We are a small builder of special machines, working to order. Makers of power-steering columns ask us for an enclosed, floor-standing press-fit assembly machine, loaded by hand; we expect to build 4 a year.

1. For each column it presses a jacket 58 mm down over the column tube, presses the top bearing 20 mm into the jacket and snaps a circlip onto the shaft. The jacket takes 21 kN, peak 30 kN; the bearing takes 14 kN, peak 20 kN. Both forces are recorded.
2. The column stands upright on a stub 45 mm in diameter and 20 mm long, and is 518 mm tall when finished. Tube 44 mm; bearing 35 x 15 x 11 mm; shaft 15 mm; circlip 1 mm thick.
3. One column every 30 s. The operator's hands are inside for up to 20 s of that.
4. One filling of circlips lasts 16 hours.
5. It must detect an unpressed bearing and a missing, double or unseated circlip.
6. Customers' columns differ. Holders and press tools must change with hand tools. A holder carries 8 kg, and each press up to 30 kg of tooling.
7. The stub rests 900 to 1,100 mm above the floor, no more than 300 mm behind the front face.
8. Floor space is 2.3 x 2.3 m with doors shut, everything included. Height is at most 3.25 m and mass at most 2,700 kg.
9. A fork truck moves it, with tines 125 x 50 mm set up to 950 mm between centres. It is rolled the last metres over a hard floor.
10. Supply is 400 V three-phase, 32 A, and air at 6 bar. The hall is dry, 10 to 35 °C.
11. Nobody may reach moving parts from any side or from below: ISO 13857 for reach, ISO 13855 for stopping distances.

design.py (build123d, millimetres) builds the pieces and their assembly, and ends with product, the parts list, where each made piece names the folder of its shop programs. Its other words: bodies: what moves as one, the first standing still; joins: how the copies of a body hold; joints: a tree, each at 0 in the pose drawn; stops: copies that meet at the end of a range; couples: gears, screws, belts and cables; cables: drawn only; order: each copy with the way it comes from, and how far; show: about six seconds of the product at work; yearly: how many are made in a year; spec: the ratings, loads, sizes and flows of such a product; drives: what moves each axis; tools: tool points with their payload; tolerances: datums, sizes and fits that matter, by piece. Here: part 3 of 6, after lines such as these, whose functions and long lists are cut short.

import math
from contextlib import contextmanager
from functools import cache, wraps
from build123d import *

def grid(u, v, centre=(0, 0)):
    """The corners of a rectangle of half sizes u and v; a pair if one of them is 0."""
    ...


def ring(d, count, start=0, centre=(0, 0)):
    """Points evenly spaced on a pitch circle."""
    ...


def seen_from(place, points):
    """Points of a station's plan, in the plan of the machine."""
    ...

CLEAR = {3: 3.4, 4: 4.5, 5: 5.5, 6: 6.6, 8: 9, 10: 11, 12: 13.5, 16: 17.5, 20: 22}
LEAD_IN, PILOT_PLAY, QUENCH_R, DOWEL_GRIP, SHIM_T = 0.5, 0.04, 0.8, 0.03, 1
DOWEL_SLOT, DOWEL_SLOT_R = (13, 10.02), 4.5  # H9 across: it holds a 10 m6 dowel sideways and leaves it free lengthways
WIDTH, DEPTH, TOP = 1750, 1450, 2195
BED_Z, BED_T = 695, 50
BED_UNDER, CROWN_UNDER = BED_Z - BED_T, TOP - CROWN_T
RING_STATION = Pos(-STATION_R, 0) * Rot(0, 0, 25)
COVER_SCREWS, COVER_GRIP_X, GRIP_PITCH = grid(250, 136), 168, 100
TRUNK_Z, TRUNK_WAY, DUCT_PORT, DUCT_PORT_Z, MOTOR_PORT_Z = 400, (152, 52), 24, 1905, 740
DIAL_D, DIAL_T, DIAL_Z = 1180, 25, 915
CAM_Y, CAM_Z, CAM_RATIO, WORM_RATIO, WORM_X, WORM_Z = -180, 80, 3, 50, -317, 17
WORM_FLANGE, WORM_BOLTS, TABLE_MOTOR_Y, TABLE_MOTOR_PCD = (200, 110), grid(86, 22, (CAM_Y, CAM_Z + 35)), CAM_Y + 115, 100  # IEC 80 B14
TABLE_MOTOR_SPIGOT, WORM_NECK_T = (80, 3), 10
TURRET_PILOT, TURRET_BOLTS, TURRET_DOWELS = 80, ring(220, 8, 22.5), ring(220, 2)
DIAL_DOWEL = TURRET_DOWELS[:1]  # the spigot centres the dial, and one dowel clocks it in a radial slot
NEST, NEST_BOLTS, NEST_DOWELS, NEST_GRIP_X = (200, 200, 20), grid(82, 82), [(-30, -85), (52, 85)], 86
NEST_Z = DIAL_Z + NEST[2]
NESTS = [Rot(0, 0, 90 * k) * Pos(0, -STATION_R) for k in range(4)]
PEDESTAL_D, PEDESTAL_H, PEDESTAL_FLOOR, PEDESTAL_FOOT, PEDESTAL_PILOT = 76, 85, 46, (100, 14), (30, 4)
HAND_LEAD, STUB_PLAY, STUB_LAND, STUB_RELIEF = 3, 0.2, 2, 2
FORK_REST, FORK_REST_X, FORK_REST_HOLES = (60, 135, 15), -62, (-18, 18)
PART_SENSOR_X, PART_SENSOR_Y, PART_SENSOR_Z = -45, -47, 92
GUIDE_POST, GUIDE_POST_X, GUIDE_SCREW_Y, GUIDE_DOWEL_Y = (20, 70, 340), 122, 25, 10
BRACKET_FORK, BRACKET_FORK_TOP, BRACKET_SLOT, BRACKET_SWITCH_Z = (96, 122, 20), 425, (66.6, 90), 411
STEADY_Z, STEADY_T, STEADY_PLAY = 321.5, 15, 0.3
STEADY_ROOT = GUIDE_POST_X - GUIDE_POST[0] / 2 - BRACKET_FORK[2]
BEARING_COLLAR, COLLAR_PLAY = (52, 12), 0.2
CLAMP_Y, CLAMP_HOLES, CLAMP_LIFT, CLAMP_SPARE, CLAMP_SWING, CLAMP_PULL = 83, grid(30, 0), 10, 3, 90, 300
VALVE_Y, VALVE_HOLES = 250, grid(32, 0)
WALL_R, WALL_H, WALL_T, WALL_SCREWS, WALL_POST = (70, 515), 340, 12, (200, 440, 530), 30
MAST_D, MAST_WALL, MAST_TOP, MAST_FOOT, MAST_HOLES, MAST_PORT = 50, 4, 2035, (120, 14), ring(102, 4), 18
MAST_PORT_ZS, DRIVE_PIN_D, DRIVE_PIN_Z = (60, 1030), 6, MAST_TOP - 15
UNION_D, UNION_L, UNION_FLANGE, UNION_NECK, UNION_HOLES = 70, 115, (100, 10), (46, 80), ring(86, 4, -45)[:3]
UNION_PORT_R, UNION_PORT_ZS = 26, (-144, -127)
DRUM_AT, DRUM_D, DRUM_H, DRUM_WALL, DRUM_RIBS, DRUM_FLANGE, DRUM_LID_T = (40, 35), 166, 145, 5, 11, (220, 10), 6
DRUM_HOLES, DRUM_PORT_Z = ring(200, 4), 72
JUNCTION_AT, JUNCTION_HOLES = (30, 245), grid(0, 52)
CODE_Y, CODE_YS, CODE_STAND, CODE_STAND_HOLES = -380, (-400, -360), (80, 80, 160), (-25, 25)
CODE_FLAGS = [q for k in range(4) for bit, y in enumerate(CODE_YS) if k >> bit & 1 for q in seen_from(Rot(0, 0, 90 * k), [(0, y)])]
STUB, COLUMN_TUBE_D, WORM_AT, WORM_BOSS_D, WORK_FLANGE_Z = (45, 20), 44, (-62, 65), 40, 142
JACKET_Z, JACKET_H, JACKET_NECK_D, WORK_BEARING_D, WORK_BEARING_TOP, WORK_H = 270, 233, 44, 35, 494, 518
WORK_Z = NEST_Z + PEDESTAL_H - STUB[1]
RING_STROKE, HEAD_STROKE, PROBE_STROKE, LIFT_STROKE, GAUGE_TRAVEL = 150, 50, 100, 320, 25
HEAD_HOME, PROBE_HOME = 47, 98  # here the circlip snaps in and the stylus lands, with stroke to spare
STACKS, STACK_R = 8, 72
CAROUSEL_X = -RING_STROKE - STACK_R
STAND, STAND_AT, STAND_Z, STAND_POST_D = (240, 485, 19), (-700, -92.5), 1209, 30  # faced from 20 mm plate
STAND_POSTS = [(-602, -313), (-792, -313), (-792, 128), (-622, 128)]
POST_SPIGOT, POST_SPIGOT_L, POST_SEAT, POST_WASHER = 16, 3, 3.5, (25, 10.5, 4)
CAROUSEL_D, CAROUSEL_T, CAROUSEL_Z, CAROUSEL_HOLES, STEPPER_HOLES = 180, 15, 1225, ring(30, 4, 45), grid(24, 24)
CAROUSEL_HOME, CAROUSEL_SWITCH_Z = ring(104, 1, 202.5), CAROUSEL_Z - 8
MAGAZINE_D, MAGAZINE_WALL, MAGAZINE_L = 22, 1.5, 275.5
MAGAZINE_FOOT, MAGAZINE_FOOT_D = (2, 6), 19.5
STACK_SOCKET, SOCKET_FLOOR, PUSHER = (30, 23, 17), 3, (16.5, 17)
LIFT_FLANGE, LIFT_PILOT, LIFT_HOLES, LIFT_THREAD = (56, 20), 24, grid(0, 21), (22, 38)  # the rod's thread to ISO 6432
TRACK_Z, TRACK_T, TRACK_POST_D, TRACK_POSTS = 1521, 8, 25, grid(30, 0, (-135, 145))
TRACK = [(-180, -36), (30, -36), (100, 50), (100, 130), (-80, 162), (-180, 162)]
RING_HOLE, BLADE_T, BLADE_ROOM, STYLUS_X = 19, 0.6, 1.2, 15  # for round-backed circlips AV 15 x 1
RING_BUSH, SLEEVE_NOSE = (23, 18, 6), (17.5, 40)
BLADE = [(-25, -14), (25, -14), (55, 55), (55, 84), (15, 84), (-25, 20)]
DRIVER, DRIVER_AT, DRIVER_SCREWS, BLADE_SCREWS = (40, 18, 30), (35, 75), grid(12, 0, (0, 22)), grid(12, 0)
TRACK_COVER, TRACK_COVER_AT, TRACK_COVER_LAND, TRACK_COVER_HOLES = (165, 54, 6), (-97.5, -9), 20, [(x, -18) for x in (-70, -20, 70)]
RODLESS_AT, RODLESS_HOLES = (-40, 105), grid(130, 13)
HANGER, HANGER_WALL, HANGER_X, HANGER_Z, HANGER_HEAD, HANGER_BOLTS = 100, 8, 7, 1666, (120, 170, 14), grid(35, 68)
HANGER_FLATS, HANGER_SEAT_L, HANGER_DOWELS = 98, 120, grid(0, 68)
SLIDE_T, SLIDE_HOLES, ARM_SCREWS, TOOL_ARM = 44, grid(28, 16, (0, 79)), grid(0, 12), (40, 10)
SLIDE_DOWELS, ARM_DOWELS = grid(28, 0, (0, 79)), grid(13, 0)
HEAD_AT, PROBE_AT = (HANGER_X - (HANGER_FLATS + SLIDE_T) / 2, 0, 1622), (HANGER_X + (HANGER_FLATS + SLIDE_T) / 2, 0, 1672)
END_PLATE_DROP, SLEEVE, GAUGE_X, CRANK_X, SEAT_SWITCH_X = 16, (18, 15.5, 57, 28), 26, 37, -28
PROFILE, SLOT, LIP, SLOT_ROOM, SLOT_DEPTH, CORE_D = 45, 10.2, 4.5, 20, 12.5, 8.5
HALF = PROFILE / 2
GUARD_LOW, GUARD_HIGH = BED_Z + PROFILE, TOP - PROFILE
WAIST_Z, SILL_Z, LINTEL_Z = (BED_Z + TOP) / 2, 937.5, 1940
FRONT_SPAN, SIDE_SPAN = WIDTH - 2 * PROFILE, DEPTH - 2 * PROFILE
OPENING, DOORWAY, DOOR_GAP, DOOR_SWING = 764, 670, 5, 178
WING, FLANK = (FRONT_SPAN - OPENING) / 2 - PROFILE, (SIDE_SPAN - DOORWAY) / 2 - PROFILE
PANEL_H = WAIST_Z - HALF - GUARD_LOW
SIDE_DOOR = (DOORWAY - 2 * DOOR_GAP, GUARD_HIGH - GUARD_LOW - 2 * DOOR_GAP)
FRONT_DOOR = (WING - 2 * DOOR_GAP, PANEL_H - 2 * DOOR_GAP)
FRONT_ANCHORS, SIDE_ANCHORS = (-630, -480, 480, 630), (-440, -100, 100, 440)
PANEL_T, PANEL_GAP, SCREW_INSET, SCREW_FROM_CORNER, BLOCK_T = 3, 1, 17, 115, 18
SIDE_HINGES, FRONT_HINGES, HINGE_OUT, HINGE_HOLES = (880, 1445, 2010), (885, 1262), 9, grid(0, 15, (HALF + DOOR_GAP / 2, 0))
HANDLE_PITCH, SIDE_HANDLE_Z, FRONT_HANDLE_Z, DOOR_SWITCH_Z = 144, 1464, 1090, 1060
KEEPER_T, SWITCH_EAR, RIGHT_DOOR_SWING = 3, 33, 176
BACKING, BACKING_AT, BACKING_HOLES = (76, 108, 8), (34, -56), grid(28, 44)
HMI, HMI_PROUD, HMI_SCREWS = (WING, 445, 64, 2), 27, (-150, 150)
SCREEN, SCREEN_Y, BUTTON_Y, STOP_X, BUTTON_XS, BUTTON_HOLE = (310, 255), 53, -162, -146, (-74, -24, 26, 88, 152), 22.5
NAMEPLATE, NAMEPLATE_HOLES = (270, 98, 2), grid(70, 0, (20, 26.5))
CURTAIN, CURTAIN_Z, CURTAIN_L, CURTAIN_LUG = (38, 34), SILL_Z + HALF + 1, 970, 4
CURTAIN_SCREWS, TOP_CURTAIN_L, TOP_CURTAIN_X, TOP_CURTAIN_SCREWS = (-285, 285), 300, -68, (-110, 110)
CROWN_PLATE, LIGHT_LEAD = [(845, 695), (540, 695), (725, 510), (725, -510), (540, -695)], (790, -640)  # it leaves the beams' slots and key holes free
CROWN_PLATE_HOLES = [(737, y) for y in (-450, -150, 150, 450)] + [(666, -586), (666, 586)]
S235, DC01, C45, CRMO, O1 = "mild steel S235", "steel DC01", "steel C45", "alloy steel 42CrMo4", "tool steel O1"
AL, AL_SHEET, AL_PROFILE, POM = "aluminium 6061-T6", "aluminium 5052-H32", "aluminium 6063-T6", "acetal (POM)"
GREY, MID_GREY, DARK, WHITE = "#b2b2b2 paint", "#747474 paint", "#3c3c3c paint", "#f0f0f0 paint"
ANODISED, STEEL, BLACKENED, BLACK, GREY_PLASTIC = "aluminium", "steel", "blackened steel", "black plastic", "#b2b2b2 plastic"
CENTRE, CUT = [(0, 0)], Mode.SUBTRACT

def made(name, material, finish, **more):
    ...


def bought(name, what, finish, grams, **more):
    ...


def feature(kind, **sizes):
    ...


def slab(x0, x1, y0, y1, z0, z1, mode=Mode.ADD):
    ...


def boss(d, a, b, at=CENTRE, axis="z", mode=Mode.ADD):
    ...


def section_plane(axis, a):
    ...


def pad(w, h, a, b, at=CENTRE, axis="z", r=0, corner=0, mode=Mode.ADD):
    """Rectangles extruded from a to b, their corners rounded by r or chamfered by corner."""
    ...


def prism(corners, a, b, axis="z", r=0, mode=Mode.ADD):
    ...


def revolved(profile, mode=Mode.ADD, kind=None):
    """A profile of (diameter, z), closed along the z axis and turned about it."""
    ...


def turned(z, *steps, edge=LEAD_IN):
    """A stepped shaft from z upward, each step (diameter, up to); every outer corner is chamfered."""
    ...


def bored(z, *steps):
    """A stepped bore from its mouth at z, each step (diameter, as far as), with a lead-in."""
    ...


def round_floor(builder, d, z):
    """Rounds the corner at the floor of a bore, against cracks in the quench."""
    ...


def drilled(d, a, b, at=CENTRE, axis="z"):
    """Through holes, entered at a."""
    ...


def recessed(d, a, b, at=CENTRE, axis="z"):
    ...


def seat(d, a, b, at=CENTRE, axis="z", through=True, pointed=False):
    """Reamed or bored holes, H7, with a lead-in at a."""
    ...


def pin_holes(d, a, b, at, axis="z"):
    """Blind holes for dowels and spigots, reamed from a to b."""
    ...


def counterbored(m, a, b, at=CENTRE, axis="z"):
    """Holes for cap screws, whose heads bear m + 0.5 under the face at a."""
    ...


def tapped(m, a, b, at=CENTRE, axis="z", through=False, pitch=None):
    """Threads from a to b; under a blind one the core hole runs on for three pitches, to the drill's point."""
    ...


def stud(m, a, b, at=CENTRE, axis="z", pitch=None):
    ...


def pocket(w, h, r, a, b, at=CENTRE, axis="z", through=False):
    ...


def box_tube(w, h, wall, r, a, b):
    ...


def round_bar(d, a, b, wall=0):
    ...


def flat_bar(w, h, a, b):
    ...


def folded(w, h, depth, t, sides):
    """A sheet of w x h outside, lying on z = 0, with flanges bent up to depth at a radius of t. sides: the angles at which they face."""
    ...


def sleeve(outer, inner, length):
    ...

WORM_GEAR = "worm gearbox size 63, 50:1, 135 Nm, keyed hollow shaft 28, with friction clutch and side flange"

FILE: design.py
@bought("Worm shaft", WORM_GEAR, STEEL, 640)
def make_worm_shaft():
    with BuildPart() as p:
        boss(30, CAM_Y - 39.95, TABLE_MOTOR_Y - TABLE_MOTOR_SPIGOT[1] - 0.05, [(WORM_X, WORM_Z)], "y")
        boss(19, TABLE_MOTOR_Y - 42, TABLE_MOTOR_Y, [(WORM_X, WORM_Z)], "y", CUT)
        slab(WORM_X, WORM_X + 12.3, TABLE_MOTOR_Y - 42, TABLE_MOTOR_Y, WORM_Z - 3, WORM_Z + 3, CUT)
    return p.part


BRAKE_MOTOR = "three-phase brake motor 400 V 0.75 kW, 1450 rpm, IEC 80 B14"


@bought("Table stator", BRAKE_MOTOR, MID_GREY, 11000)
def make_table_stator():
    """Its face is B14 FT100: an 80 mm spigot and four tapped M6."""
    d, length = TABLE_MOTOR_SPIGOT
    with BuildPart() as p:
        turned(-length, (d - PILOT_PLAY, 0), (120, 40), (150, 230), (158, 310))
        with Locations(*[Rot(0, 0, 30 * k) * Pos(76, 0, 135) for k in range(12)]):
            Box(6, 4, 170)
        slab(-42, 42, -120, -60, 70, 160)
        revolved([(19.05, 0), (19.05, 50), (71, 50), (71, 190), (19.05, 190), (19.05, 235), (100, 235), (100, 245)], CUT)
        tapped(6, 0, 13, ring(TABLE_MOTOR_PCD, 4, 45))
    return p.part


@bought("Table rotor", BRAKE_MOTOR, STEEL, 3500)
def make_table_rotor():
    with BuildPart() as p:
        turned(-40, (19, 50.05), (70, 189.95), (19, 236), (96, 244))
        slab(6, 12, -3, 3, -36, -4)  # key
    return p.part


@made("Dial", AL, MID_GREY)
def make_dial():
    def at_nests(points):
        return [q for nest in NESTS for q in seen_from(nest, points)]
    with BuildPart() as p:
        boss(DIAL_D, 0, DIAL_T)
        seat(TURRET_PILOT, DIAL_T, 0)
        drilled(CLEAR[10], DIAL_T, 0, TURRET_BOLTS)
        pocket(*DOWEL_SLOT, DOWEL_SLOT_R, DIAL_T, 0, DIAL_DOWEL, through=True)
        seat(10 - DOWEL_GRIP, DIAL_T, 0, at_nests(NEST_DOWELS))
        tapped(10, DIAL_T, 0, at_nests(NEST_BOLTS), through=True)
        tapped(8, DIAL_T, 0, at_nests(CENTRE) + CODE_FLAGS, through=True)
        tapped(6, DIAL_T, 0, MAST_HOLES + at_nests(seen_from(Pos(0, VALVE_Y), VALVE_HOLES)), through=True)
        drilled(CLEAR[6], DIAL_T, 0, [q for r in WALL_SCREWS for q in ring(2 * r, 4, 45)])
    return p.part


@made("Partition", AL, WHITE)
def make_partition():
    with BuildPart() as p:
        slab(*WALL_R, 0, WALL_H, 0, WALL_T)
        tapped(6, 0, 18, [(r, WALL_T / 2) for r in WALL_SCREWS[:2]], "y")
        tapped(6, WALL_R[1], WALL_R[1] - 18, [(WALL_H - 40, WALL_T / 2)], "x")
    return p.part


@made("Partition post", AL, WHITE)
def make_partition_post():
    with BuildPart() as p:
        flat_bar(WALL_POST, WALL_POST, 0, WALL_H)
        tapped(6, 0, 18)
        drilled(CLEAR[6], WALL_POST / 2, -WALL_POST / 2, [(0, WALL_H - 40)], "x")
    return p.part


@made("Nest plate", AL, MID_GREY)
def make_nest_plate():
    w, d, t = NEST
    with BuildPart() as p:
        pad(w, d, 0, t, corner=5)
        pad(2 * (GUIDE_POST_X - w / 2) + GUIDE_POST[0] + 6, GUIDE_POST[1] + 6, 0, t, [(w / 2, 0)], corner=3)
        seat(PEDESTAL_PILOT[0], t, t - PEDESTAL_PILOT[1] - 1, through=False)
        tapped(10, t - PEDESTAL_PILOT[1] - 1, 0, through=True)
        counterbored(10, t, 0, NEST_BOLTS)
        seat(10, t, 0, NEST_DOWELS)
        tapped(6, t, 0, seen_from(Pos(0, CLAMP_Y), CLAMP_HOLES), through=True)
        counterbored(5, 0, t, grid(NEST_GRIP_X, GRIP_PITCH / 2))
        counterbored(6, 0, t, [(FORK_REST_X, WORM_AT[0] + y) for y in FORK_REST_HOLES])
        counterbored(8, 0, t, grid(0, GUIDE_SCREW_Y, (GUIDE_POST_X, 0)))
        seat(6 - DOWEL_GRIP, t, 0, grid(0, GUIDE_DOWEL_Y, (GUIDE_POST_X, 0)))
    return p.part

@made("Pedestal", CRMO, MID_GREY)
def make_pedestal():
    """A wide lead-in and a short land centre the stub; the relief under them lets it go in and out tilted."""
    (d, depth), bore, land = PEDESTAL_PILOT, STUB[0] + STUB_PLAY, PEDESTAL_H - HAND_LEAD - STUB_LAND
    with BuildPart() as p:
        turned(-depth, (d - PILOT_PLAY, 0), PEDESTAL_FOOT, (PEDESTAL_D, PEDESTAL_H), edge=1)
        revolved([(bore + 2 * HAND_LEAD, PEDESTAL_H), (bore, PEDESTAL_H - HAND_LEAD), (bore, PEDESTAL_FLOOR)], CUT)
        revolved([(bore, land), (bore + STUB_RELIEF, land - 3), (bore + STUB_RELIEF, land - 18), (bore, land - 21)], CUT, "relief")
        drilled(CLEAR[10], PEDESTAL_FLOOR, -depth)
    return p.part


def flared_slot(width, floor, mouth, a, b):
    """A slot along y, whose mouth is flared for loading by hand."""
    neck = mouth - math.copysign(HAND_LEAD + 1, mouth - floor)
    flank = [(width / 2, floor), (width / 2, neck), (width / 2 + HAND_LEAD, mouth)]
    prism(flank + [(-x, y) for x, y in flank[::-1]], a, b, mode=CUT)


@made("Fork rest", AL, ANODISED)
def make_fork_rest():
    """Takes the boss of the worm bore, and so sets the workpiece's angle."""
    w, h, t = FORK_REST
    centre = WORK_Z + WORM_AT[1] - NEST_Z
    with BuildPart() as p:
        slab(-w / 2, w / 2, 0, h, 0, t)
        boss(WORM_BOSS_D + 0.6, 0, t, [(0, centre)], mode=CUT)
        flared_slot(WORM_BOSS_D + 0.6, centre, h, 0, t)
        tapped(12, t, 0, [(PART_SENSOR_Y - WORM_AT[0], PART_SENSOR_Z)], through=True, pitch=1)
        tapped(6, 0, 15, [(y, t / 2) for y in FORK_REST_HOLES], "y")
    return p.part


@made("Guide post", AL, ANODISED)
def make_guide_post():
    t, w, h = GUIDE_POST
    with BuildPart() as p:
        flat_bar(t, w, 0, h)
        tapped(8, 0, 18, grid(0, GUIDE_SCREW_Y))
        pin_holes(6, 0, 12, grid(0, GUIDE_DOWEL_Y))
        drilled(CLEAR[6], -t / 2, t / 2, grid(GUIDE_SCREW_Y, 0, (0, STEADY_Z)), "x")
        seat(6, -t / 2, t / 2, grid(GUIDE_DOWEL_Y, 0, (0, STEADY_Z)), "x")
    return p.part


@made("Steady fork", AL, ANODISED)
def make_steady_fork():
    """Keeps the column's tube on the press axis; the clamp leans it into the fork's root. The column is lifted 90 mm and drawn out to the front."""
    half, t, slot = GUIDE_POST[1] / 2, STEADY_T / 2, COLUMN_TUBE_D + STEADY_PLAY
    with BuildPart() as p:
        prism([(STEADY_ROOT, -half), (STEADY_ROOT, half), (-half / 2, half), (-half, half / 2), (-half, -half)], -t, t)
        boss(slot, -t, t, mode=CUT)
        flared_slot(slot, 0, -half, -t, t)
        tapped(6, STEADY_ROOT, STEADY_ROOT - 18, grid(GUIDE_SCREW_Y, 0), "x")
        pin_holes(6 - DOWEL_GRIP, STEADY_ROOT, STEADY_ROOT - 13, grid(GUIDE_DOWEL_Y, 0), "x")
    return p.part


@made("Bracket fork", AL, ANODISED)
def make_bracket_fork():
    """Guides the tilt bracket's cheeks through the whole press travel, and so sets the jacket's angle. Its switch must see them before the dial may turn."""
    (w, h, t), (slot, depth) = BRACKET_FORK, BRACKET_SLOT
    with BuildPart() as p:
        slab(-w / 2, w / 2, BRACKET_FORK_TOP - h, BRACKET_FORK_TOP, 0, t)
        flared_slot(slot, BRACKET_FORK_TOP - depth, BRACKET_FORK_TOP, 0, t)
        drilled(CLEAR[6], 0, t, grid(GUIDE_SCREW_Y, 0, (0, STEADY_Z)))
        seat(6, 0, t, grid(GUIDE_DOWEL_Y, 0, (0, STEADY_Z)))
        tapped(12, w / 2, slot / 2, [(BRACKET_SWITCH_Z, t / 2)], "x", through=True, pitch=1)
    return p.part


@made("Bearing collar", CRMO, BLACKENED)
def make_bearing_collar():
    """Set on the jacket's mouth at loading. It carries the loose bearing through both indexes, and passes press 1's force round it."""
    (d, h), bore = BEARING_COLLAR, WORK_BEARING_D + COLLAR_PLAY
    with BuildPart() as p:
        turned(-h, (d, h), edge=1)
        bored(-h, (JACKET_NECK_D + COLLAR_PLAY, 0))
        revolved([(bore + 4, h), (bore, h - 2), (bore, -h)], CUT)
    return p.part


@bought("Part sensor", "diffuse light sensor M12x1, 24 V PNP, with M12 plug", BLACK, 25)
def make_part_sensor():
    with BuildPart() as p:
        stud(12, -45, 0, pitch=1)
        boss(10, -58, -45)
    return p.part


SWING_CLAMP = "pneumatic swing clamp cylinder, bore 32, 90 degrees, 13 mm stroke, with two switches"


@bought("Clamp body", SWING_CLAMP, ANODISED, 850)
def make_clamp_body():
    with BuildPart() as p:
        pad(72, 45, 0, 10, r=4)
        pad(45, 45, 10, 185, corner=4)
        revolved([(32, 100 - CLAMP_SPARE), (32, 112 + CLAMP_LIFT), (16.05, 112 + CLAMP_LIFT), (16.05, 185)], CUT)
        drilled(CLEAR[6], 10, 0, CLAMP_HOLES)
    return p.part


@bought("Clamp arm", SWING_CLAMP, STEEL, 300)
def make_clamp_arm():
    under = WORK_Z + WORK_FLANGE_Z - NEST_Z
    with BuildPart() as p:
        turned(100, (31.95, 112), (16, under + 16))
        pad(22, 52, under, under + 12, [(0, -14)], r=5)
    return p.part


@bought("Nest valve", "closed-centre 5/3 valve 24 V 1 W with IO-Link node, separate coil supply, three sensor ports and meter-out flow controls", BLACK, 210)
def make_nest_valve():
    with BuildPart() as p:
        pad(80, 50, 0, 6, r=4)
        pad(48, 70, 0, 50, r=4)
        drilled(CLEAR[6], 6, 0, VALVE_HOLES)
    return p.part


@made("Code stand", AL, ANODISED)
def make_code_stand():
    """Carries the two switches that read the station number off screw heads under the dial."""
    w, d, h = CODE_STAND
    with BuildPart() as p:
        box_tube(d, h, 12, 0, -w / 2, w / 2)
        tapped(12, h / 2, h / 2 - 12, [(y - CODE_Y, 0) for y in CODE_YS], "y", through=True, pitch=1)
        tapped(8, -h / 2, 12 - h / 2, [(0, x) for x in CODE_STAND_HOLES], "y", through=True)
    return p.part


@made("Mast foot", S235, GREY)
def make_mast_foot():
    d, t = MAST_FOOT
    with BuildPart() as p:
        boss(d, 0, t)
        drilled(CLEAR[6], t, 0, MAST_HOLES)
    return p.part


@made("Mast", S235, GREY)
def make_mast():
    length, r = MAST_TOP - DIAL_Z - MAST_FOOT[1], MAST_D / 2
    with BuildPart() as p:
        round_bar(MAST_D, 0, length, MAST_WALL)
        for axis in "xy":
            drilled(MAST_PORT, r, -r, [(0, z) for z in MAST_PORT_ZS], axis)
        seat(DRIVE_PIN_D - DOWEL_GRIP, r, -r, [(0, length + DRIVE_PIN_Z - MAST_TOP)], "x")
    return p.part


FEED_THROUGH = "rotary feed-through: air union G1/4 with slip ring, 12 ways 24 V 2 A; four push-in air ports and four keyed M8 sockets on its rotor"


@bought("Feed-through stator", FEED_THROUGH, ANODISED, 1500)
def make_feed_through_stator():
    """Hangs under the drum's flange, and lifts out through the crown with it."""
    d, t = UNION_FLANGE
    with BuildPart() as p:
        turned(-UNION_L, (UNION_D, -t), (d, 0), UNION_NECK)
        revolved([(42.05, -UNION_L), (42.05, -100), (60, -100), (60, -30), (24, -30), (24, UNION_NECK[1] - 10)], CUT)
        drilled(CLEAR[6], -t, 0, UNION_HOLES)
    return p.part


@bought("Feed-through rotor", FEED_THROUGH, STEEL, 900)
def make_feed_through_rotor():
    """Its fork sits over the mast's cross pin. It floats 1 mm sideways and 5 mm lengthways, so the frame's stretch doesn't load it."""
    pin, top = DRIVE_PIN_Z - TOP, MAST_TOP + 5 - TOP
    with BuildPart() as p:
        turned(pin - 10, (MAST_D - 2 * MAST_WALL - 2, top), (64, -UNION_L - 2), (42, -99.95), (59, -30.05), (23, UNION_NECK[1] - 15), edge=1)
        pad(MAST_D, DRIVE_PIN_D + 2, pin - 10, pin + DRIVE_PIN_D / 2 + 5, mode=CUT)
        for axis, side in ((axis, side) for axis in "xy" for side in (-1, 1)):
            recessed(10, side * UNION_D / 2, side * UNION_PORT_R, [(0, z) for z in UNION_PORT_ZS], axis)
    return p.part


@made("Drum", AL, MID_GREY)
def make_drum():
    rib = DRUM_H / (DRUM_RIBS + 1)
    with BuildPart() as p:
        turned(0, (DRUM_D, DRUM_H))
        boss(DRUM_D - 2 * DRUM_WALL, 0, DRUM_H, mode=CUT)
        for z in [round(rib * (k + 1)) - 2 for k in range(DRUM_RIBS)]:
            with BuildSketch(Plane.XY.offset(z)):
                Circle(DRUM_D)
                Circle(DRUM_D / 2 - 1.5, mode=CUT)
            extrude(amount=4, mode=CUT)
            feature("groove", d=DRUM_D - 3, a=z, b=z + 4)
        drilled(DUCT_PORT, DRUM_D / 2, DRUM_D / 2 - 2 * DRUM_WALL, [(0, DRUM_PORT_Z)], "y")
    return p.part


@made("Drum flange", AL, MID_GREY)
def make_drum_flange():
    (d, t), axis = DRUM_FLANGE, Pos(*DRUM_AT).inverse()
    with BuildPart() as p:
        boss(d, 0, t)
        drilled(UNION_NECK[0] + 0.4, t, 0, seen_from(axis, CENTRE))
        tapped(6, 0, t, seen_from(axis, UNION_HOLES), through=True)
        drilled(CLEAR[6], t, 0, DRUM_HOLES)
    return p.part


@made("Drum lid", AL, MID_GREY)
def make_drum_lid():
    with BuildPart() as p:
        boss(DRUM_D - 2, 0, DRUM_LID_T)
        tapped(16, DRUM_LID_T, 0, through=True, pitch=1.5)
    return p.part


@bought("Breather", "breather cap M16x1.5", "#3c3c3c plastic", 60)
def make_breather():
    with BuildPart() as p:
        revolved([(74, 0), (70, 14), (40, 20), (46, 22), (46, 30)])
        stud(16, 0, -10, pitch=1.5)
    return p.part


@bought("Junction box", "junction box with terminals, bulkhead air fitting and glands, 24 V", GREY_PLASTIC, 600)
def make_junction_box():
    with BuildPart() as p:
        pad(60, 124, 0, 4, r=4)
        pad(76, 80, 0, 112, corner=5)
        drilled(CLEAR[6], 4, 0, JUNCTION_HOLES)
    return p.part


# ======== Workpiece ========
WORKPIECE = "workpiece: column of an electric power steering"


@bought("Gear housing", WORKPIECE, DARK, 3600, material="aluminium", prop=True)
def make_gear_housing():
    with BuildPart() as p:
        revolved([(STUB[0], 0), STUB, (96, STUB[1]), (108, 34), (108, 100), (92, 118), (116, 124), (116, WORK_FLANGE_Z), (60, WORK_FLANGE_Z), (COLUMN_TUBE_D, 152),
                  (COLUMN_TUBE_D, JACKET_Z + 58), (20, JACKET_Z + 58), (20, WORK_BEARING_TOP - 11), (15, WORK_BEARING_TOP - 11), (15, WORK_BEARING_TOP), (14.3, WORK_BEARING_TOP),
                  (14.3, WORK_BEARING_TOP + 1.1), (15, WORK_BEARING_TOP + 1.1), (15, WORK_H - 14), (11, WORK_H)])
        for d, a, b in ((WORM_BOSS_D, -80, -45), (56, -45, 60), (80, 60, 76)):
            boss(d, a, b, [WORM_AT], "x")
        boss(22, 62, 76, ring(96, 2, 60, WORM_AT), "x")
        boss(30, 40, 66, [(26, 40)], "x")
        boss(60, 76, 68, [WORM_AT], "x", CUT)
        boss(36, 76, 20, [WORM_AT], "x", CUT)
        boss(9, 76, 62, ring(96, 2, 60, WORM_AT) + [(26, 40)], "x", CUT)
    return p.part


@bought("Column jacket", WORKPIECE, DARK, 900, material="steel", prop=True)
def make_column_jacket():
    with BuildPart() as p:
        turned(0, (52, 183), (60, 190), (JACKET_NECK_D, JACKET_H), edge=1)
        revolved([(COLUMN_TUBE_D, 0), (COLUMN_TUBE_D, 58), (31, 58), (31, JACKET_H - 20), (WORK_BEARING_D, JACKET_H - 20), (WORK_BEARING_D, JACKET_H)], CUT)
    return p.part


@bought("Tilt bracket", WORKPIECE, GREY, 1400, material="steel", prop=True)
def make_tilt_bracket():
    with BuildPart() as p:
        pad(84, 70, 2, 66, corner=12)
        prism([(30, 8), (100, 8), (108, 30), (108, 88), (60, 88), (30, 66)], -33, 33, "y", r=6)
        slab(46, 110, -27, 27, 0, 82, CUT)
        boss(30, -44, 44, [(20, 36)], "y")
        boss(16, -40, 40, [(82, 50)], "y")
        prism([(-38, 30), (-38, 62), (-84, 96), (-118, 138), (-146, 172), (-158, 164), (-136, 104), (-100, 62)], -7, 7, "y", r=5)
        boss(20, -14, 14, [(-150, 170)], "y")
        boss(52, 0, 90, mode=CUT)
    return p.part


@bought("Bracket pigtail", WORKPIECE, BLACK, 40, material="PA6", prop=True)
def make_bracket_pigtail():
    """Hangs from the tilt bracket that waits on the ledge."""
    with BuildPart() as p:
        with BuildLine(Plane.XZ):
            FilletPolyline((92, 88), (92, 124), (193, 85), (203, 50), (180, 35), radius=9)
        with BuildSketch(Plane.XY.offset(88)):
            with Locations((92, 0)):
                Circle(3.5)
        sweep()
        boss(34, -10, 10, [(178, 35)], "y")
    return p.part


@bought("Column bearing", WORKPIECE, STEEL, 45, material="steel", prop=True)
def make_column_bearing():
    return sleeve(WORK_BEARING_D, 15, 11)


# ======== Circlip station ========
def spigot_post(d, length, m):
    """Bright bar with a tapped spigot at each end, which locates the plate on it."""
    with BuildPart() as p:
        turned(-POST_SPIGOT_L, (POST_SPIGOT - PILOT_PLAY, 0), (d, length), (POST_SPIGOT - PILOT_PLAY, length + POST_SPIGOT_L))
        tapped(m, -POST_SPIGOT_L, 2 * m)
        tapped(m, length + POST_SPIGOT_L, length - 2 * m)
    return p.part


@made("Stand post", C45, MID_GREY)
def make_stand_post():
    return spigot_post(STAND_POST_D, STAND_Z - STAND[2] - BED_Z, 10)


@bought("Post washer", "thick washer DIN 7349 for M10, 25x10.5x4", BLACKENED, 13, material="steel")
def make_post_washer():
    return sleeve(*POST_WASHER)


@made("Stand plate", AL, MID_GREY)
def make_stand_plate():
    """The carousel's motor hangs from its underside and the track stands on its top, so its thickness sets the gap over the magazines."""
    w, d, t = STAND
    station = Pos(-STAND_AT[0], -STAND_AT[1]) * RING_STATION
    posts, lift = [(x - STAND_AT[0], y - STAND_AT[1]) for x, y in STAND_POSTS], station * Pos(-RING_STROKE, 0)
    with BuildPart() as p:
        pad(w, d, 0, t, corner=4)
        counterbored(10, t, 0, posts)
        seat(POST_SPIGOT, 0, POST_SEAT, posts, through=False)
        drilled(CLEAR[8], t, 0, seen_from(station, TRACK_POSTS))
        seat(POST_SPIGOT, t, t - POST_SEAT, seen_from(station, TRACK_POSTS), through=False)
        seat(50, t, 0, seen_from(station, [(CAROUSEL_X, 0)]))
        drilled(CLEAR[5], t, 0, seen_from(station * Pos(CAROUSEL_X, 0), STEPPER_HOLES))
        tapped(12, t, 0, seen_from(station * Pos(CAROUSEL_X, 0), CAROUSEL_HOME), through=True, pitch=1)
        seat(LIFT_PILOT, 0, t, seen_from(lift, CENTRE))
        tapped(6, 0, t, seen_from(lift, LIFT_HOLES), through=True)
    return p.part


STEPPER = "closed-loop stepper motor 24 V 3 A with driver, encoder and 10:1 planetary flange head, 12 Nm"


@bought("Carousel motor", STEPPER, GREY, 1900)
def make_carousel_motor():
    with BuildPart() as p:
        pad(62, 62, -70, 0, corner=4)
        pad(57, 57, -150, -70, corner=8)
        boss(50 - PILOT_PLAY, 0, 10)
        revolved([(38, -40), (38, -20), (30.05, -20), (30.05, 10)], CUT)
        tapped(5, 0, -13, STEPPER_HOLES)
    return p.part


@bought("Carousel flange", STEPPER, STEEL, 400)
def make_carousel_flange():
    top = CAROUSEL_Z - STAND_Z + STAND[2]
    with BuildPart() as p:
        turned(-39.95, (37.9, -20.05), (30, 11), (42, top), (16 - PILOT_PLAY, top + 6))
        tapped(5, top, top - 13, CAROUSEL_HOLES)
    return p.part


@made("Carousel", AL, ANODISED)
def make_carousel():
    with BuildPart() as p:
        boss(CAROUSEL_D, 0, CAROUSEL_T)
        seat(16, CAROUSEL_T, 0)
        seat(MAGAZINE_D, CAROUSEL_T, 0, ring(2 * STACK_R, STACKS))
        drilled(CLEAR[5], CAROUSEL_T, 0, CAROUSEL_HOLES)
        tapped(6, 0, CAROUSEL_T, CAROUSEL_HOME, through=True)
    return p.part


@made("Magazine socket", C45, BLACKENED)
def make_magazine_socket():
    """The magazine stands on its floor; a cone leads the pusher in from below."""
    d, h, way = STACK_SOCKET
    with BuildPart() as p:
        turned(-CAROUSEL_T, (MAGAZINE_D + 0.06, 0), (d, h))
        bored(h, (MAGAZINE_D + 0.2, SOCKET_FLOOR))
        revolved([(way + 3, -CAROUSEL_T), (way, 4 - CAROUSEL_T), (way, SOCKET_FLOOR + 1)], CUT)
        tapped(4, d / 2, MAGAZINE_D / 2 - 0.2, [(0, h - 8)], "x", through=True)
    return p.part


@made("Magazine", S235, BLACKENED)
def make_magazine():
    with BuildPart() as p:
        round_bar(MAGAZINE_D, 0, MAGAZINE_L, MAGAZINE_WALL)
        seat(RING_HOLE, MAGAZINE_L, MAGAZINE_L - 10, through=False)
        pin_holes(MAGAZINE_FOOT_D, 0, MAGAZINE_FOOT[1] - MAGAZINE_FOOT[0] + 0.2, CENTRE)
    return p.part


@made("Magazine foot", C45, BLACKENED)
def make_magazine_foot():
    """Pressed into the tube, it carries the stack, so that magazines are changed filled; the pusher rises through it."""
    flange, h = MAGAZINE_FOOT
    with BuildPart() as p:
        turned(0, (MAGAZINE_D, flange), (MAGAZINE_FOOT_D + 0.05, h), edge=0.3)
        bored(0, (STACK_SOCKET[2], h))
    return p.part


@bought("Circlip stack", "stack of 270 inverted-lug circlips AV 15 x 1, for DIN 471 grooves", BLACKENED, 180, material="steel", prop=True)
def make_circlip_stack():
    with BuildPart() as p:
        boss(18.4, 0, 270)
        boss(13.8, 0, 270, mode=CUT)
        slab(0, 10, -0.7, 0.7, 0, 270, CUT)
    return p.part


@made("Lift flange", AL, ANODISED)
def make_lift_flange():
    """Hangs the lift cylinder low enough for its rod and pusher to sink into the stand plate, clear of the carousel."""
    d, t = LIFT_FLANGE
    with BuildPart() as p:
        turned(0, (d, t), (LIFT_PILOT - PILOT_PLAY, t + 6))
        bored(t + 6, (19, t - 1))
        tapped(16, 0, t - 1, through=True, pitch=1.5)
        drilled(CLEAR[6], 0, t, LIFT_HOLES)
    return p.part


LIFTER = f"pneumatic cylinder ISO 6432, bore 16, stroke {LIFT_STROKE}, with two switches"


@bought("Lift cylinder", LIFTER, ANODISED, 240)
def make_lift_cylinder():
    with BuildPart() as p:
        turned(-LIFT_STROKE - 50, (22, 0))
        stud(16, 0, 17, pitch=1.5)
        revolved([(16, -LIFT_STROKE - 30), (16, -20), (6.05, -20), (6.05, 17)], CUT)
    return p.part


@bought("Lift rod", LIFTER, STEEL, 90)
def make_lift_rod():
    with BuildPart() as p:
        turned(-LIFT_STROKE - 30, (15.95, -LIFT_STROKE - 20), (6, LIFT_THREAD[0] + 1))
        stud(6, *LIFT_THREAD)
    return p.part


@made("Stack pusher", "brass C360", "brass")
def make_stack_pusher():
    """At the end of the stroke it is flush with the track, and has fed the last circlip."""
    with BuildPart() as p:
        turned(0, PUSHER)
        tapped(6, 0, PUSHER[1], through=True)
    return p.part


@made("Track post", C45, "nickel")
def make_track_post():
    return spigot_post(TRACK_POST_D, TRACK_Z - STAND_Z, 8)


@made("Ring track", "wear steel 450 HB", STEEL)
def make_ring_track():
    with BuildPart() as p:
        prism(TRACK, 0, TRACK_T, r=5)
        seat(RING_HOLE, 0, TRACK_T, [(-RING_STROKE, 0)])
        seat(RING_BUSH[0], TRACK_T, TRACK_T - RING_BUSH[2], through=False)
        seat(RING_HOLE, 0, TRACK_T)
        seat(POST_SPIGOT, 0, POST_SEAT, TRACK_POSTS, through=False)
        drilled(5, TRACK_T, 0, [(STYLUS_X, 0)])
        pocket(RING_STROKE + 40, 12, 5, TRACK_T, 0, [(DRIVER_AT[0] - RING_STROKE / 2, DRIVER_AT[1])], through=True)
        drilled(CLEAR[8], TRACK_T, 0, TRACK_POSTS)
        tapped(5, TRACK_T, 0, seen_from(Pos(*TRACK_COVER_AT), TRACK_COVER_HOLES) + seen_from(Pos(*RODLESS_AT), RODLESS_HOLES), through=True)
    return p.part


@bought("Ring bush", "polyurethane bush 18x23x6, 80 Shore A", "#8a3c28 plastic", 1, material="TPU")
def make_ring_bush():
    """Flush with the track and 0.4 narrower than a circlip, it carries the circlip, and grips it flat under the sleeve down to the shaft's cone."""
    d, bore, length = RING_BUSH
    return sleeve(d + 0.09, bore, length)


@made("Track cover", C45, "nickel")
def make_track_cover():
    """The lifted stack stops against it. Drawn on its back: the land leaves room for one circlip."""
    w, d, t = TRACK_COVER
    with BuildPart() as p:
        pad(w, d, -t, -BLADE_ROOM)
        slab(-w / 2, w / 2, d / 2 - TRACK_COVER_LAND, d / 2, -BLADE_ROOM, 0)
        drilled(CLEAR[5], 0, -t, [(x, -y) for x, y in TRACK_COVER_HOLES])
    return p.part


@made("Stripper blade", "spring steel", STEEL)
def make_stripper_blade():
    """It runs 0.4 mm over the track, clear of the second circlip; the driver's screws set that height."""
    with BuildPart() as p:
        prism(BLADE, 0, BLADE_T, r=3)
        drilled(RING_HOLE, BLADE_T, 0)
        drilled(CLEAR[4], BLADE_T, 0, seen_from(Pos(*DRIVER_AT), BLADE_SCREWS))
    return p.part


@made("Blade driver", AL, ANODISED)
def make_blade_driver():
    w, d, h = DRIVER
    with BuildPart() as p:
        pad(w, d, 0, h, corner=1)
        tapped(4, 0, 11, BLADE_SCREWS)
        drilled(CLEAR[4], -d / 2, d / 2, DRIVER_SCREWS, "y")
    return p.part


RODLESS = "guided rodless pneumatic cylinder, bore 20, stroke 150, with shock absorbers and two switches"


@bought("Slide cylinder", RODLESS, ANODISED, 620)
def make_slide_cylinder():
    with BuildPart() as p:
        pad(280, 40, 0, 8)
        pad(25, 40, 0, 40, grid(127.5, 0))
        boss(22, -115, 115, [(0, 24)], "x")
        drilled(CLEAR[5], 40, 0, RODLESS_HOLES)
    return p.part


@bought("Slide carriage", RODLESS, ANODISED, 260)
def make_slide_carriage():
    with BuildPart() as p:
        slab(-115, -35, -21, 19, 8.05, 40)
        boss(22.05, -115, -35, [(0, 24)], "x", CUT)
        tapped(4, -21, -12, [(x - RING_STROKE / 2, z + 1) for x, z in DRIVER_SCREWS], "y", through=True)
    return p.part


@made("Hanger", S235, GREY)
def make_hanger():
    with BuildPart() as p:
        box_tube(HANGER, HANGER, HANGER_WALL, 12, 0, CROWN_UNDER - HANGER_HEAD[2] - HANGER_Z)
        for side, (_, _, level) in ((-1, HEAD_AT), (1, PROBE_AT)):
            face, inner, up = side * HANGER_FLATS / 2, side * (HANGER / 2 - HANGER_WALL), Pos(0, level - HANGER_Z)
            slab(face, side * HANGER, -HANGER / 2, HANGER / 2, 0, HANGER_SEAT_L, CUT)
            tapped(8, face, inner, seen_from(up, SLIDE_HOLES), "x", through=True)
            seat(8 - DOWEL_GRIP, face, inner, seen_from(up, SLIDE_DOWELS), "x")
    return p.part


@made("Hanger head", S235, GREY)
def make_hanger_head():
    w, d, t = HANGER_HEAD
    with BuildPart() as p:
        pad(w, d, 0, t, r=8)
        drilled(CLEAR[10], t, 0, HANGER_BOLTS)
        seat(10, t, 0, HANGER_DOWELS)
    return p.part


def guide_body(stroke):
    with BuildPart() as p:
        pad(SLIDE_T, 150, 0, 108, corner=3)
        boss(32, 108, 280)
        pad(30, 140, 280, 290, r=14)
        boss(22.05, 0, 290, grid(0, 55), mode=CUT)
        revolved([(10.05, 0), (10.05, 248 - stroke), (25, 248 - stroke), (25, 260)], CUT)
        drilled(CLEAR[8], -SLIDE_T / 2, SLIDE_T / 2, SLIDE_HOLES, "x")
        seat(8, -SLIDE_T / 2, SLIDE_T / 2, SLIDE_DOWELS, "x")
        boss(7, -75, -78, [(x, z) for x in (-15, 15) for z in (12, 34, 78, 100)], "y")  # screw heads
        tapped(4, -75, -67, grid(6, 0, (7, 60)), "y", through=True)
    return p.part


def guide_slider():
    with BuildPart() as p:
        pad(SLIDE_T - 2, 150, -END_PLATE_DROP, -1, corner=3)
        boss(22, -1, 440, grid(0, 55))
        boss(10, -1, 248)
        boss(24.95, 248, 260)
        tapped(6, -END_PLATE_DROP, -1, ARM_SCREWS, through=True)
        seat(6, -END_PLATE_DROP, -1, ARM_DOWELS)
        tapped(4, -75, -65, grid(6, 0, (6, -8)), "y")
    return p.part


HEAD_SLIDE, PROBE_SLIDE = (f"twin-rod guided pneumatic cylinder, bore 25, stroke {s}, with two switches" for s in (HEAD_STROKE, PROBE_STROKE))


@bought("Head cylinder", HEAD_SLIDE, ANODISED, 1700)
def make_head_cylinder():
    return guide_body(HEAD_STROKE)


@bought("Head slider", HEAD_SLIDE, MID_GREY, 1800)
def make_head_slider():
    return guide_slider()


@bought("Probe cylinder", PROBE_SLIDE, ANODISED, 1700)
def make_probe_cylinder():
    return guide_body(PROBE_STROKE)


@bought("Probe slider", PROBE_SLIDE, MID_GREY, 1800)
def make_probe_slider():
    return guide_slider()


@made("Head arm", C45, "nickel")
def make_head_arm():
    w, t = TOOL_ARM
    with BuildPart() as p:
        slab(HEAD_AT[0] - 20, 12, -w / 2, w / 2, 0, t)
        counterbored(6, 0, t, seen_from(Pos(HEAD_AT[0], 0), ARM_SCREWS))
        seat(6 - DOWEL_GRIP, t, 0, seen_from(Pos(HEAD_AT[0], 0), ARM_DOWELS))
        drilled(CLEAR[6], 0, t)
        seat(SLEEVE[0], 0, 3, through=False)
        tapped(8, 0, t, [(SEAT_SWITCH_X, 0)], through=True, pitch=1)
    return p.part


@bought("Seat switch", "analogue inductive distance sensor M8x1, 0 to 4 mm, repeats to 0.02 mm, 24 V", STEEL, 10)
def make_seat_switch():
    """Measures the head's travel against the track's cover. A part passes only at 47 +- 0.3, corrected by the probe's reading of the bearing:
    without a circlip the sleeve runs on to 48, and on a double or unseated one it stops at 46 or less."""
    with BuildPart() as p:
        stud(8, 0, 30, pitch=1)
    return p.part


@made("Ring sleeve", O1, STEEL)
def make_ring_sleeve():
    """Its nose runs clear of the pressed-in bush, so that it doesn't draw the bush out on its way back."""
    (d, bore, length, depth), (nose, reach) = SLEEVE, SLEEVE_NOSE
    with BuildPart() as p:
        turned(-length, (nose, reach - length), (d - PILOT_PLAY, 0), edge=0.3)
        bored(-length, (bore, depth - length))
        round_floor(p, bore, depth - length)
        tapped(6, 0, -12)
    return p.part


@made("Probe arm", AL, ANODISED)
def make_probe_arm():
    """Drawn on its side. It is cranked up by the gauge's travel, to leave the plunger room."""
    (w, t), nose, tail, up = TOOL_ARM, GAUGE_X - 12, PROBE_AT[0] + 20, GAUGE_TRAVEL
    inner = [(CRANK_X + t, t), (CRANK_X, up)]
    with BuildPart() as p:
        with BuildSketch() as side:
            Polygon((CRANK_X, 0), (tail, 0), (tail, t), inner[0], (CRANK_X + t, up + t), (nose, up + t), (nose, up), inner[1], align=None)
            fillet([v for v in side.vertices() if (round(v.X), round(v.Y)) in inner], 6.5)
        extrude(amount=w / 2, both=True)
        counterbored(6, 0, t, seen_from(Pos(PROBE_AT[0], 0), ARM_SCREWS), "y")
        seat(6 - DOWEL_GRIP, t, 0, seen_from(Pos(PROBE_AT[0], 0), ARM_DOWELS), "y")
        seat(8, up + t, up, [(GAUGE_X, 0)], "y")
        tapped(4, nose, GAUGE_X - 3.4, [(up + t / 2, 0)], "x", through=True)
    return p.part


GAUGE = f"sprung inductive gauge probe 8 mm, {GAUGE_TRAVEL} mm travel, 2 N, 24 V, with guided plunger and offset stylus"


@bought("Depth gauge", GAUGE, STEEL, 34)
def make_depth_gauge():
    with BuildPart() as p:
        turned(0, (7.98, 130))
        revolved([(4.05, 0), (4.05, 20), (6, 20), (6, 30 + GAUGE_TRAVEL)], CUT)
    return p.part


@bought("Gauge plunger", GAUGE, STEEL, 12)
def make_gauge_plunger():
    """Gauges the bearing's depth on its outer ring. It gives way 2 mm on a good part, and 22 on a bearing that was not pressed at all."""
    tip, arm = WORK_Z + WORK_BEARING_TOP + PROBE_HOME - PROBE_AT[2] + END_PLATE_DROP + TOOL_ARM[1] - GAUGE_TRAVEL, -GAUGE_TRAVEL - 6
    with BuildPart() as p:
        boss(5.95, 20, 30)
        boss(4, arm, 20)
        slab(STYLUS_X - GAUGE_X - 1.5, 0, -1.8, 1.8, arm, arm + 4)
        boss(2.5, tip, arm, [(STYLUS_X - GAUGE_X, 0)])
    return p.part


CHAIN = "energy chain 25 x 18, radius 38, with end brackets"


@bought("Chain bow", CHAIN, MID_GREY, 140, material="PA6")
def make_chain_bow():
    with BuildPart() as p:
        for half, a, b, mode in ((9, -105, -80, Mode.ADD), (7, -103, -82, CUT)):
            with BuildSketch(section_plane("y", a)):
                with Locations((-56, 0)):
                    RectangleRounded(76 + 2 * half, 640 + 2 * half, 37.9 + half)
                    RectangleRounded(76 - 2 * half, 640 - 2 * half, 37.9 - half, mode=CUT)
            extrude(amount=a - b, mode=mode)
        slab(-110, 0, -110, -70, -340, -END_PLATE_DROP, CUT)
        slab(-110, -56, -110, -70, -20, 180, CUT)
        pad(12, 8, -105, -103, [(-18, z) for z in range(10, 280, 20)] + [(-94, z) for z in range(190, 280, 20)], "y", mode=CUT)
        slab(-27, 18, -80, -75, -END_PLATE_DROP, -1)
        drilled(CLEAR[4], -80, -75, grid(6, 0, (6, -8)), "y")
    return p.part


@bought("Chain anchor", CHAIN, GREY, 70, material="PA6")
def make_chain_anchor():
    with BuildPart() as p:
        slab(-101, 18, -78, -75, 52, 68)
        slab(-101, -87, -84, -78, 52, 68)
        pad(13.6, 20.6, 52, 182, [(-94, -92.5)])
        pad(11, 18, 52, 182, [(-94, -92.5)], mode=CUT)
        drilled(CLEAR[4], -78, -75, grid(6, 0, (7, 60)), "y")
    return p.part


# ======== Guard ========
def slot_profile(length, access=(), anchors=(), cross=()):
    """Slotted 45 x 45 profile about its middle, tapped M10 at both ends. access, cross: key holes for the joint screws, along x and y."""
    lip, floor = HALF - LIP, HALF - SLOT_DEPTH
    flank = [(HALF, HALF - 1.5), (HALF, SLOT / 2), (lip, SLOT / 2), (lip, SLOT_ROOM / 2), (lip - 5, SLOT_ROOM / 2), (floor, SLOT_ROOM / 2 - 3)]
    side = [(x, -y) for x, y in flank] + flank[::-1]
    outline = [q for turn in (0, 90, 180, 270) for q in seen_from(Rot(0, 0, turn), side)]
    voids = [ring(10, 4, 45, centre) for centre in grid(16.3, 16.3)]
    with BuildPart() as p:
        with BuildSketch(Plane.XY.offset(-length / 2)):
            Polygon(*outline, align=None)
            for void in voids:
                Polygon(*void, align=None, mode=CUT)
            Circle(CORE_D / 2, mode=CUT)
        extrude(amount=length)
        feature("stock", section={"type": "polygon", "outline": outline, "holes": voids + [ring(CORE_D, 24)]}, a=-length / 2, b=length / 2)
        for end in (-1, 1):
            tapped(10, end * length / 2, end * (length / 2 - 25))
        for d, places, axis in ((7, access, "x"), (CLEAR[6], anchors, "x"), (7, cross, "y")):
            if places:
                drilled(d, floor, -floor, [(0, z) for z in places], axis)
    return p.part


@made("Corner post", AL_PROFILE, ANODISED)
def make_corner_post():
    levels = [z - WAIST_Z for z in (BED_Z + HALF, WAIST_Z, TOP - HALF)]
    return slot_profile(TOP - BED_Z, levels + [LINTEL_Z - WAIST_Z], cross=levels)


@made("Opening post", AL_PROFILE, ANODISED)
def make_opening_post():
    return slot_profile(GUARD_HIGH - GUARD_LOW, [SILL_Z - WAIST_Z, 0, LINTEL_Z - WAIST_Z])


@made("Door post", AL_PROFILE, ANODISED)
def make_door_post():
    return slot_profile(GUARD_HIGH - GUARD_LOW, [0])

@made("Front beam", AL_PROFILE, ANODISED)
def make_front_beam():
    return slot_profile(FRONT_SPAN, [-OPENING / 2 - HALF, OPENING / 2 + HALF], FRONT_ANCHORS)


@made("Side beam", AL_PROFILE, ANODISED)
def make_side_beam():
    return slot_profile(SIDE_SPAN, [-DOORWAY / 2 - HALF, DOORWAY / 2 + HALF], SIDE_ANCHORS)


@made("Sill bar", AL_PROFILE, ANODISED)
def make_sill_bar():
    return slot_profile(OPENING)


@made("Wing bar", AL_PROFILE, ANODISED)
def make_wing_bar():
    return slot_profile(WING)


@made("Flank bar", AL_PROFILE, ANODISED)
def make_flank_bar():
    return slot_profile(FLANK)


@made("Side door stile", AL_PROFILE, ANODISED)
def make_side_door_stile():
    return slot_profile(SIDE_DOOR[1], [HALF - SIDE_DOOR[1] / 2, 0, SIDE_DOOR[1] / 2 - HALF])


@made("Side door bar", AL_PROFILE, ANODISED)
def make_side_door_bar():
    return slot_profile(SIDE_DOOR[0] - 2 * PROFILE)


@made("Front door stile", AL_PROFILE, ANODISED)
def make_front_door_stile():
    return slot_profile(FRONT_DOOR[1], [HALF - FRONT_DOOR[1] / 2, FRONT_DOOR[1] / 2 - HALF])


@made("Front door bar", AL_PROFILE, ANODISED)
def make_front_door_bar():
    return slot_profile(FRONT_DOOR[0] - 2 * PROFILE)


def panel_screws(w, h):
    """(x, y, the angle at which its edge lies) of each screw of the panel in a bay of w x h."""
    def along(length):
        end = length / 2 - SCREW_FROM_CORNER
        return [0] if length < 350 or w * h < 80000 else [-end, end] if length < 720 else [-end, 0, end]
    return ([(s * (w / 2 - SCREW_INSET), y, 90 - 90 * s) for s in (-1, 1) for y in along(h)]
            + [(x, s * (h / 2 - SCREW_INSET), 90 * s) for s in (-1, 1) for x in along(w)])


def infill(w, h, holes=()):
    with BuildPart() as p:
        pad(w - 2 * PANEL_GAP, h - 2 * PANEL_GAP, 0, PANEL_T, r=2)
        drilled(6, PANEL_T, 0, [q[:2] for q in (*panel_screws(w, h), *holes)])
    return p.part


@made("Wing panel", AL_SHEET, GREY)
def make_wing_panel():
    return infill(WING, PANEL_H)


@made("Flank panel", AL_SHEET, GREY)
def make_flank_panel():
    return infill(FLANK, PANEL_H)


@made("Rear panel", AL_SHEET, GREY)
def make_rear_panel():
    return infill(OPENING, GUARD_HIGH - SILL_Z - HALF)


@made("Apron panel", AL_SHEET, GREY)
def make_apron_panel():
    return infill(OPENING, SILL_Z - HALF - GUARD_LOW)


@made("Head panel", AL_SHEET, GREY)
def make_head_panel():
    return infill(WING, GUARD_HIGH - LINTEL_Z - HALF)


@made("Side door panel", AL_SHEET, GREY)
def make_side_door_panel():
    return infill(SIDE_DOOR[0] - 2 * PROFILE, (SIDE_DOOR[1] - 3 * PROFILE) / 2)


@made("Front door panel", AL_SHEET, GREY)
def make_front_door_panel():
    return infill(FRONT_DOOR[0] - 2 * PROFILE, FRONT_DOOR[1] - 2 * PROFILE, seen_from(Pos(*BACKING_AT), BACKING_HOLES))


@made("Door backing", AL, ANODISED)
def make_door_backing():
    """The tapped plate behind the four screws in the front door's panel"""
    w, h, t = BACKING
    with BuildPart() as p:
        pad(w, h, -t, 0, r=4)
        tapped(5, 0, -t, BACKING_HOLES, through=True)
    return p.part


@bought("Panel clip", "panel mounting clip for slot 10, with M5 nut", GREY_PLASTIC, 14, material="PA6")
def make_panel_clip():
    with BuildPart() as p:
        slab(-8, SCREW_INSET, -13, 13, -BLOCK_T / 2, BLOCK_T / 2)
        slab(SCREW_INSET, SCREW_INSET + LIP + 2, -10, 10, -SLOT / 2, SLOT / 2)
        tapped(5, BLOCK_T / 2, -BLOCK_T / 2, through=True)
    return p.part


@bought("Hammer nut", "hammer nut M6 for slot 10", "zinc steel", 6, material="steel")
def make_hammer_nut():
    with BuildPart() as p:
        pad(17.4, 9.6, -5, 0, corner=1.5)
        tapped(6, 0, -5, through=True)
    return p.part


HINGE = "die-cast hinge 74 x 56 for slot 10, opens 180 degrees"


@bought("Hinge leaf", HINGE, DARK, 70, material="zinc")
def make_hinge_leaf():
    with BuildPart() as p:
        slab(3, 37, -6, 0, -28, 28)
        boss(16, -28, 28, [(0, -HINGE_OUT)])
        slab(-9, 9, -18, 0, -14, 14, CUT)
        boss(6, -14, 14, [(0, -HINGE_OUT)])
        drilled(CLEAR[6], -6, 0, HINGE_HOLES, "y")
    return p.part


@bought("Hinge flap", HINGE, DARK, 60, material="zinc")
def make_hinge_flap():
    with BuildPart() as p:
        slab(-37, -9, -6, 0, -28, 28)
        slab(-9, -3, -6, 0, -13.95, 13.95)
        boss(16, -13.95, 13.95, [(0, -HINGE_OUT)])
        boss(6.1, -14, 14, [(0, -HINGE_OUT)], mode=CUT)
        drilled(CLEAR[6], -6, 0, [(-x, z) for x, z in HINGE_HOLES], "y")
    return p.part


@bought("Door handle", "tubular handle 20 mm, 144 centres", MID_GREY, 160, material="aluminium")
def make_door_handle():
    with BuildPart() as p:
        boss(20, -HANDLE_PITCH / 2, HANDLE_PITCH / 2, [(0, -46)])
        boss(22, 0, -58, grid(0, HANDLE_PITCH / 2), "y")
        drilled(CLEAR[6], -6, 0, grid(0, HANDLE_PITCH / 2), "y")
        recessed(12, -58, -6, grid(0, HANDLE_PITCH / 2), "y")
    return p.part


@bought("Door switch", "two-channel safety door switch 24 V with 60 N magnetic catch and door stop", BLACK, 180)
def make_door_switch():
    with BuildPart() as p:
        slab(-14, 14, 0, 6, -44, 44)
        slab(-14, 55, KEEPER_T, 25, -22, 22)
        drilled(CLEAR[6], 6, 0, grid(0, SWITCH_EAR), "y")
    return p.part


@bought("Door keeper", "coded actuator with keeper plate, for the safety door switch", "zinc steel", 45, material="steel")
def make_door_keeper():
    with BuildPart() as p:
        pad(24, 88, 0, KEEPER_T, axis="y", r=3)
        drilled(CLEAR[6], KEEPER_T, 0, grid(0, SWITCH_EAR), "y")
    return p.part


@made("Operator panel", DC01, GREY)
def make_operator_panel():
    w, h, depth, t = HMI
    with BuildPart() as p:
        folded(w, h, depth, t, (0, 90, 180, 270))
        pocket(SCREEN[0] - 20, SCREEN[1] - 20, 2, t, 0, [(0, -SCREEN_Y)], through=True)
        drilled(BUTTON_HOLE, t, 0, [(x, -BUTTON_Y) for x in (STOP_X, *BUTTON_XS)])
        for side in (-1, 1):
            drilled(7, side * w / 2, side * (w / 2 - t), [(y, HMI_PROUD + HALF) for y in HMI_SCREWS], "x")
    return p.part


@bought("Touch screen", "clip-in touch panel 12 inch, 24 V 25 W", "#c4c4c4 plastic", 3200)
def make_touch_screen():
    w, h = SCREEN
    with BuildPart() as p:
        pad(w, h, -6, 0, r=5)
        pad(w - 44, h - 50, -6, -4.5, mode=CUT)
        pad(w - 20, h - 20, 0, 50, r=2)
    return p.part


@bought("Push button", "lit push button 22 mm, 24 V, with clip-on contact block", MID_GREY, 45)
def make_push_button():
    with BuildPart() as p:
        turned(-13, (22, -10), (30, 0), (BUTTON_HOLE, 45), edge=1)
    return p.part


@bought("Emergency stop", "emergency stop button 22 mm, two break contacts, with shroud and clip-on contact block", MID_GREY, 110)
def make_emergency_stop():
    with BuildPart() as p:
        revolved([(26, -46), (40, -41), (40, -32), (24, -28), (24, -22), (56, -22), (60, 0), (BUTTON_HOLE, 0), (BUTTON_HOLE, 45)])
    return p.part


@made("Name plate", AL_SHEET, MID_GREY)
def make_name_plate():
    w, h, t = NAMEPLATE
    with BuildPart() as p:
        pad(w, h, 0, t, r=2)
        drilled(CLEAR[6], t, 0, NAMEPLATE_HOLES)
    return p.part


def crown_plate(corner, ports=()):
    """Covers the gap between crown and guard. It is screwed to the crown alone, whose lift under load so doesn't pull at the guard."""
    with BuildPart() as p:
        prism(CROWN_PLATE + corner, 0, PANEL_T, r=4)
        drilled(CLEAR[6], PANEL_T, 0, CROWN_PLATE_HOLES)
        if ports:
            drilled(MAST_PORT, PANEL_T, 0, ports)
    return p.part


@made("Left crown plate", AL_SHEET, GREY)
def make_left_crown_plate():
    return crown_plate([(845, -695)])


@made("Right crown plate", AL_SHEET, GREY)
def make_right_crown_plate():
    """Its cut corner clears the stack light, whose lead rises through the port."""
    return crown_plate([(800, -695), (845, -650)], [LIGHT_LEAD])


def curtain_bar(x, y, length):
    """A bar about its middle, with its back at x; its window runs from end to end, and a seam marks each end cap."""
    w, d = CURTAIN
    pad(w, d, -length / 2, length / 2, [(x + w / 2, y)])
    for z in (14 - length / 2, length / 2 - 15):
        pad(w, d, z, z + 1, [(x + w / 2, y)], mode=CUT)
        pad(w - 2, d - 2, z, z + 1, [(x + w / 2, y)])
    pad(2, 16, -length / 2, length / 2, [(x + w, y)], mode=CUT)


@bought("Light curtain", f"safety light curtain bar type 4, 14 mm, {CURTAIN_L} mm field with no dead zone, 24 V, host of a cascade, with side brackets", GREY, 1300)
def make_light_curtain():
    """Its field begins on the sill."""
    with BuildPart() as p:
        curtain_bar(0, 0, CURTAIN_L)
        for z in CURTAIN_SCREWS:
            slab(0, CURTAIN_LUG, 0, HALF + CURTAIN_LUG, z - 15, z + 15)
            slab(-HALF - 12, 0, HALF, HALF + CURTAIN_LUG, z - 15, z + 15)
        drilled(CLEAR[6], HALF + CURTAIN_LUG, HALF, [(-HALF, z) for z in CURTAIN_SCREWS], "y")
    return p.part


@bought("Top curtain", f"safety light curtain bar type 4, 14 mm, {TOP_CURTAIN_L} mm field with no dead zone, 24 V, guest of a cascade, on a foot plate", GREY, 550)
def make_top_curtain():
    """Stands behind the post. Its field laps the lower one by 88 mm, and ends 2 mm under the crown"""
    with BuildPart() as p:
        curtain_bar(TOP_CURTAIN_X, HALF + CURTAIN_LUG + CURTAIN[1] / 2, TOP_CURTAIN_L)
        slab(TOP_CURTAIN_X, -10, HALF, HALF + CURTAIN_LUG, -TOP_CURTAIN_L / 2, TOP_CURTAIN_L / 2)
        drilled(CLEAR[6], HALF + CURTAIN_LUG, HALF, [(-HALF, z) for z in TOP_CURTAIN_SCREWS], "y")
    return p.part
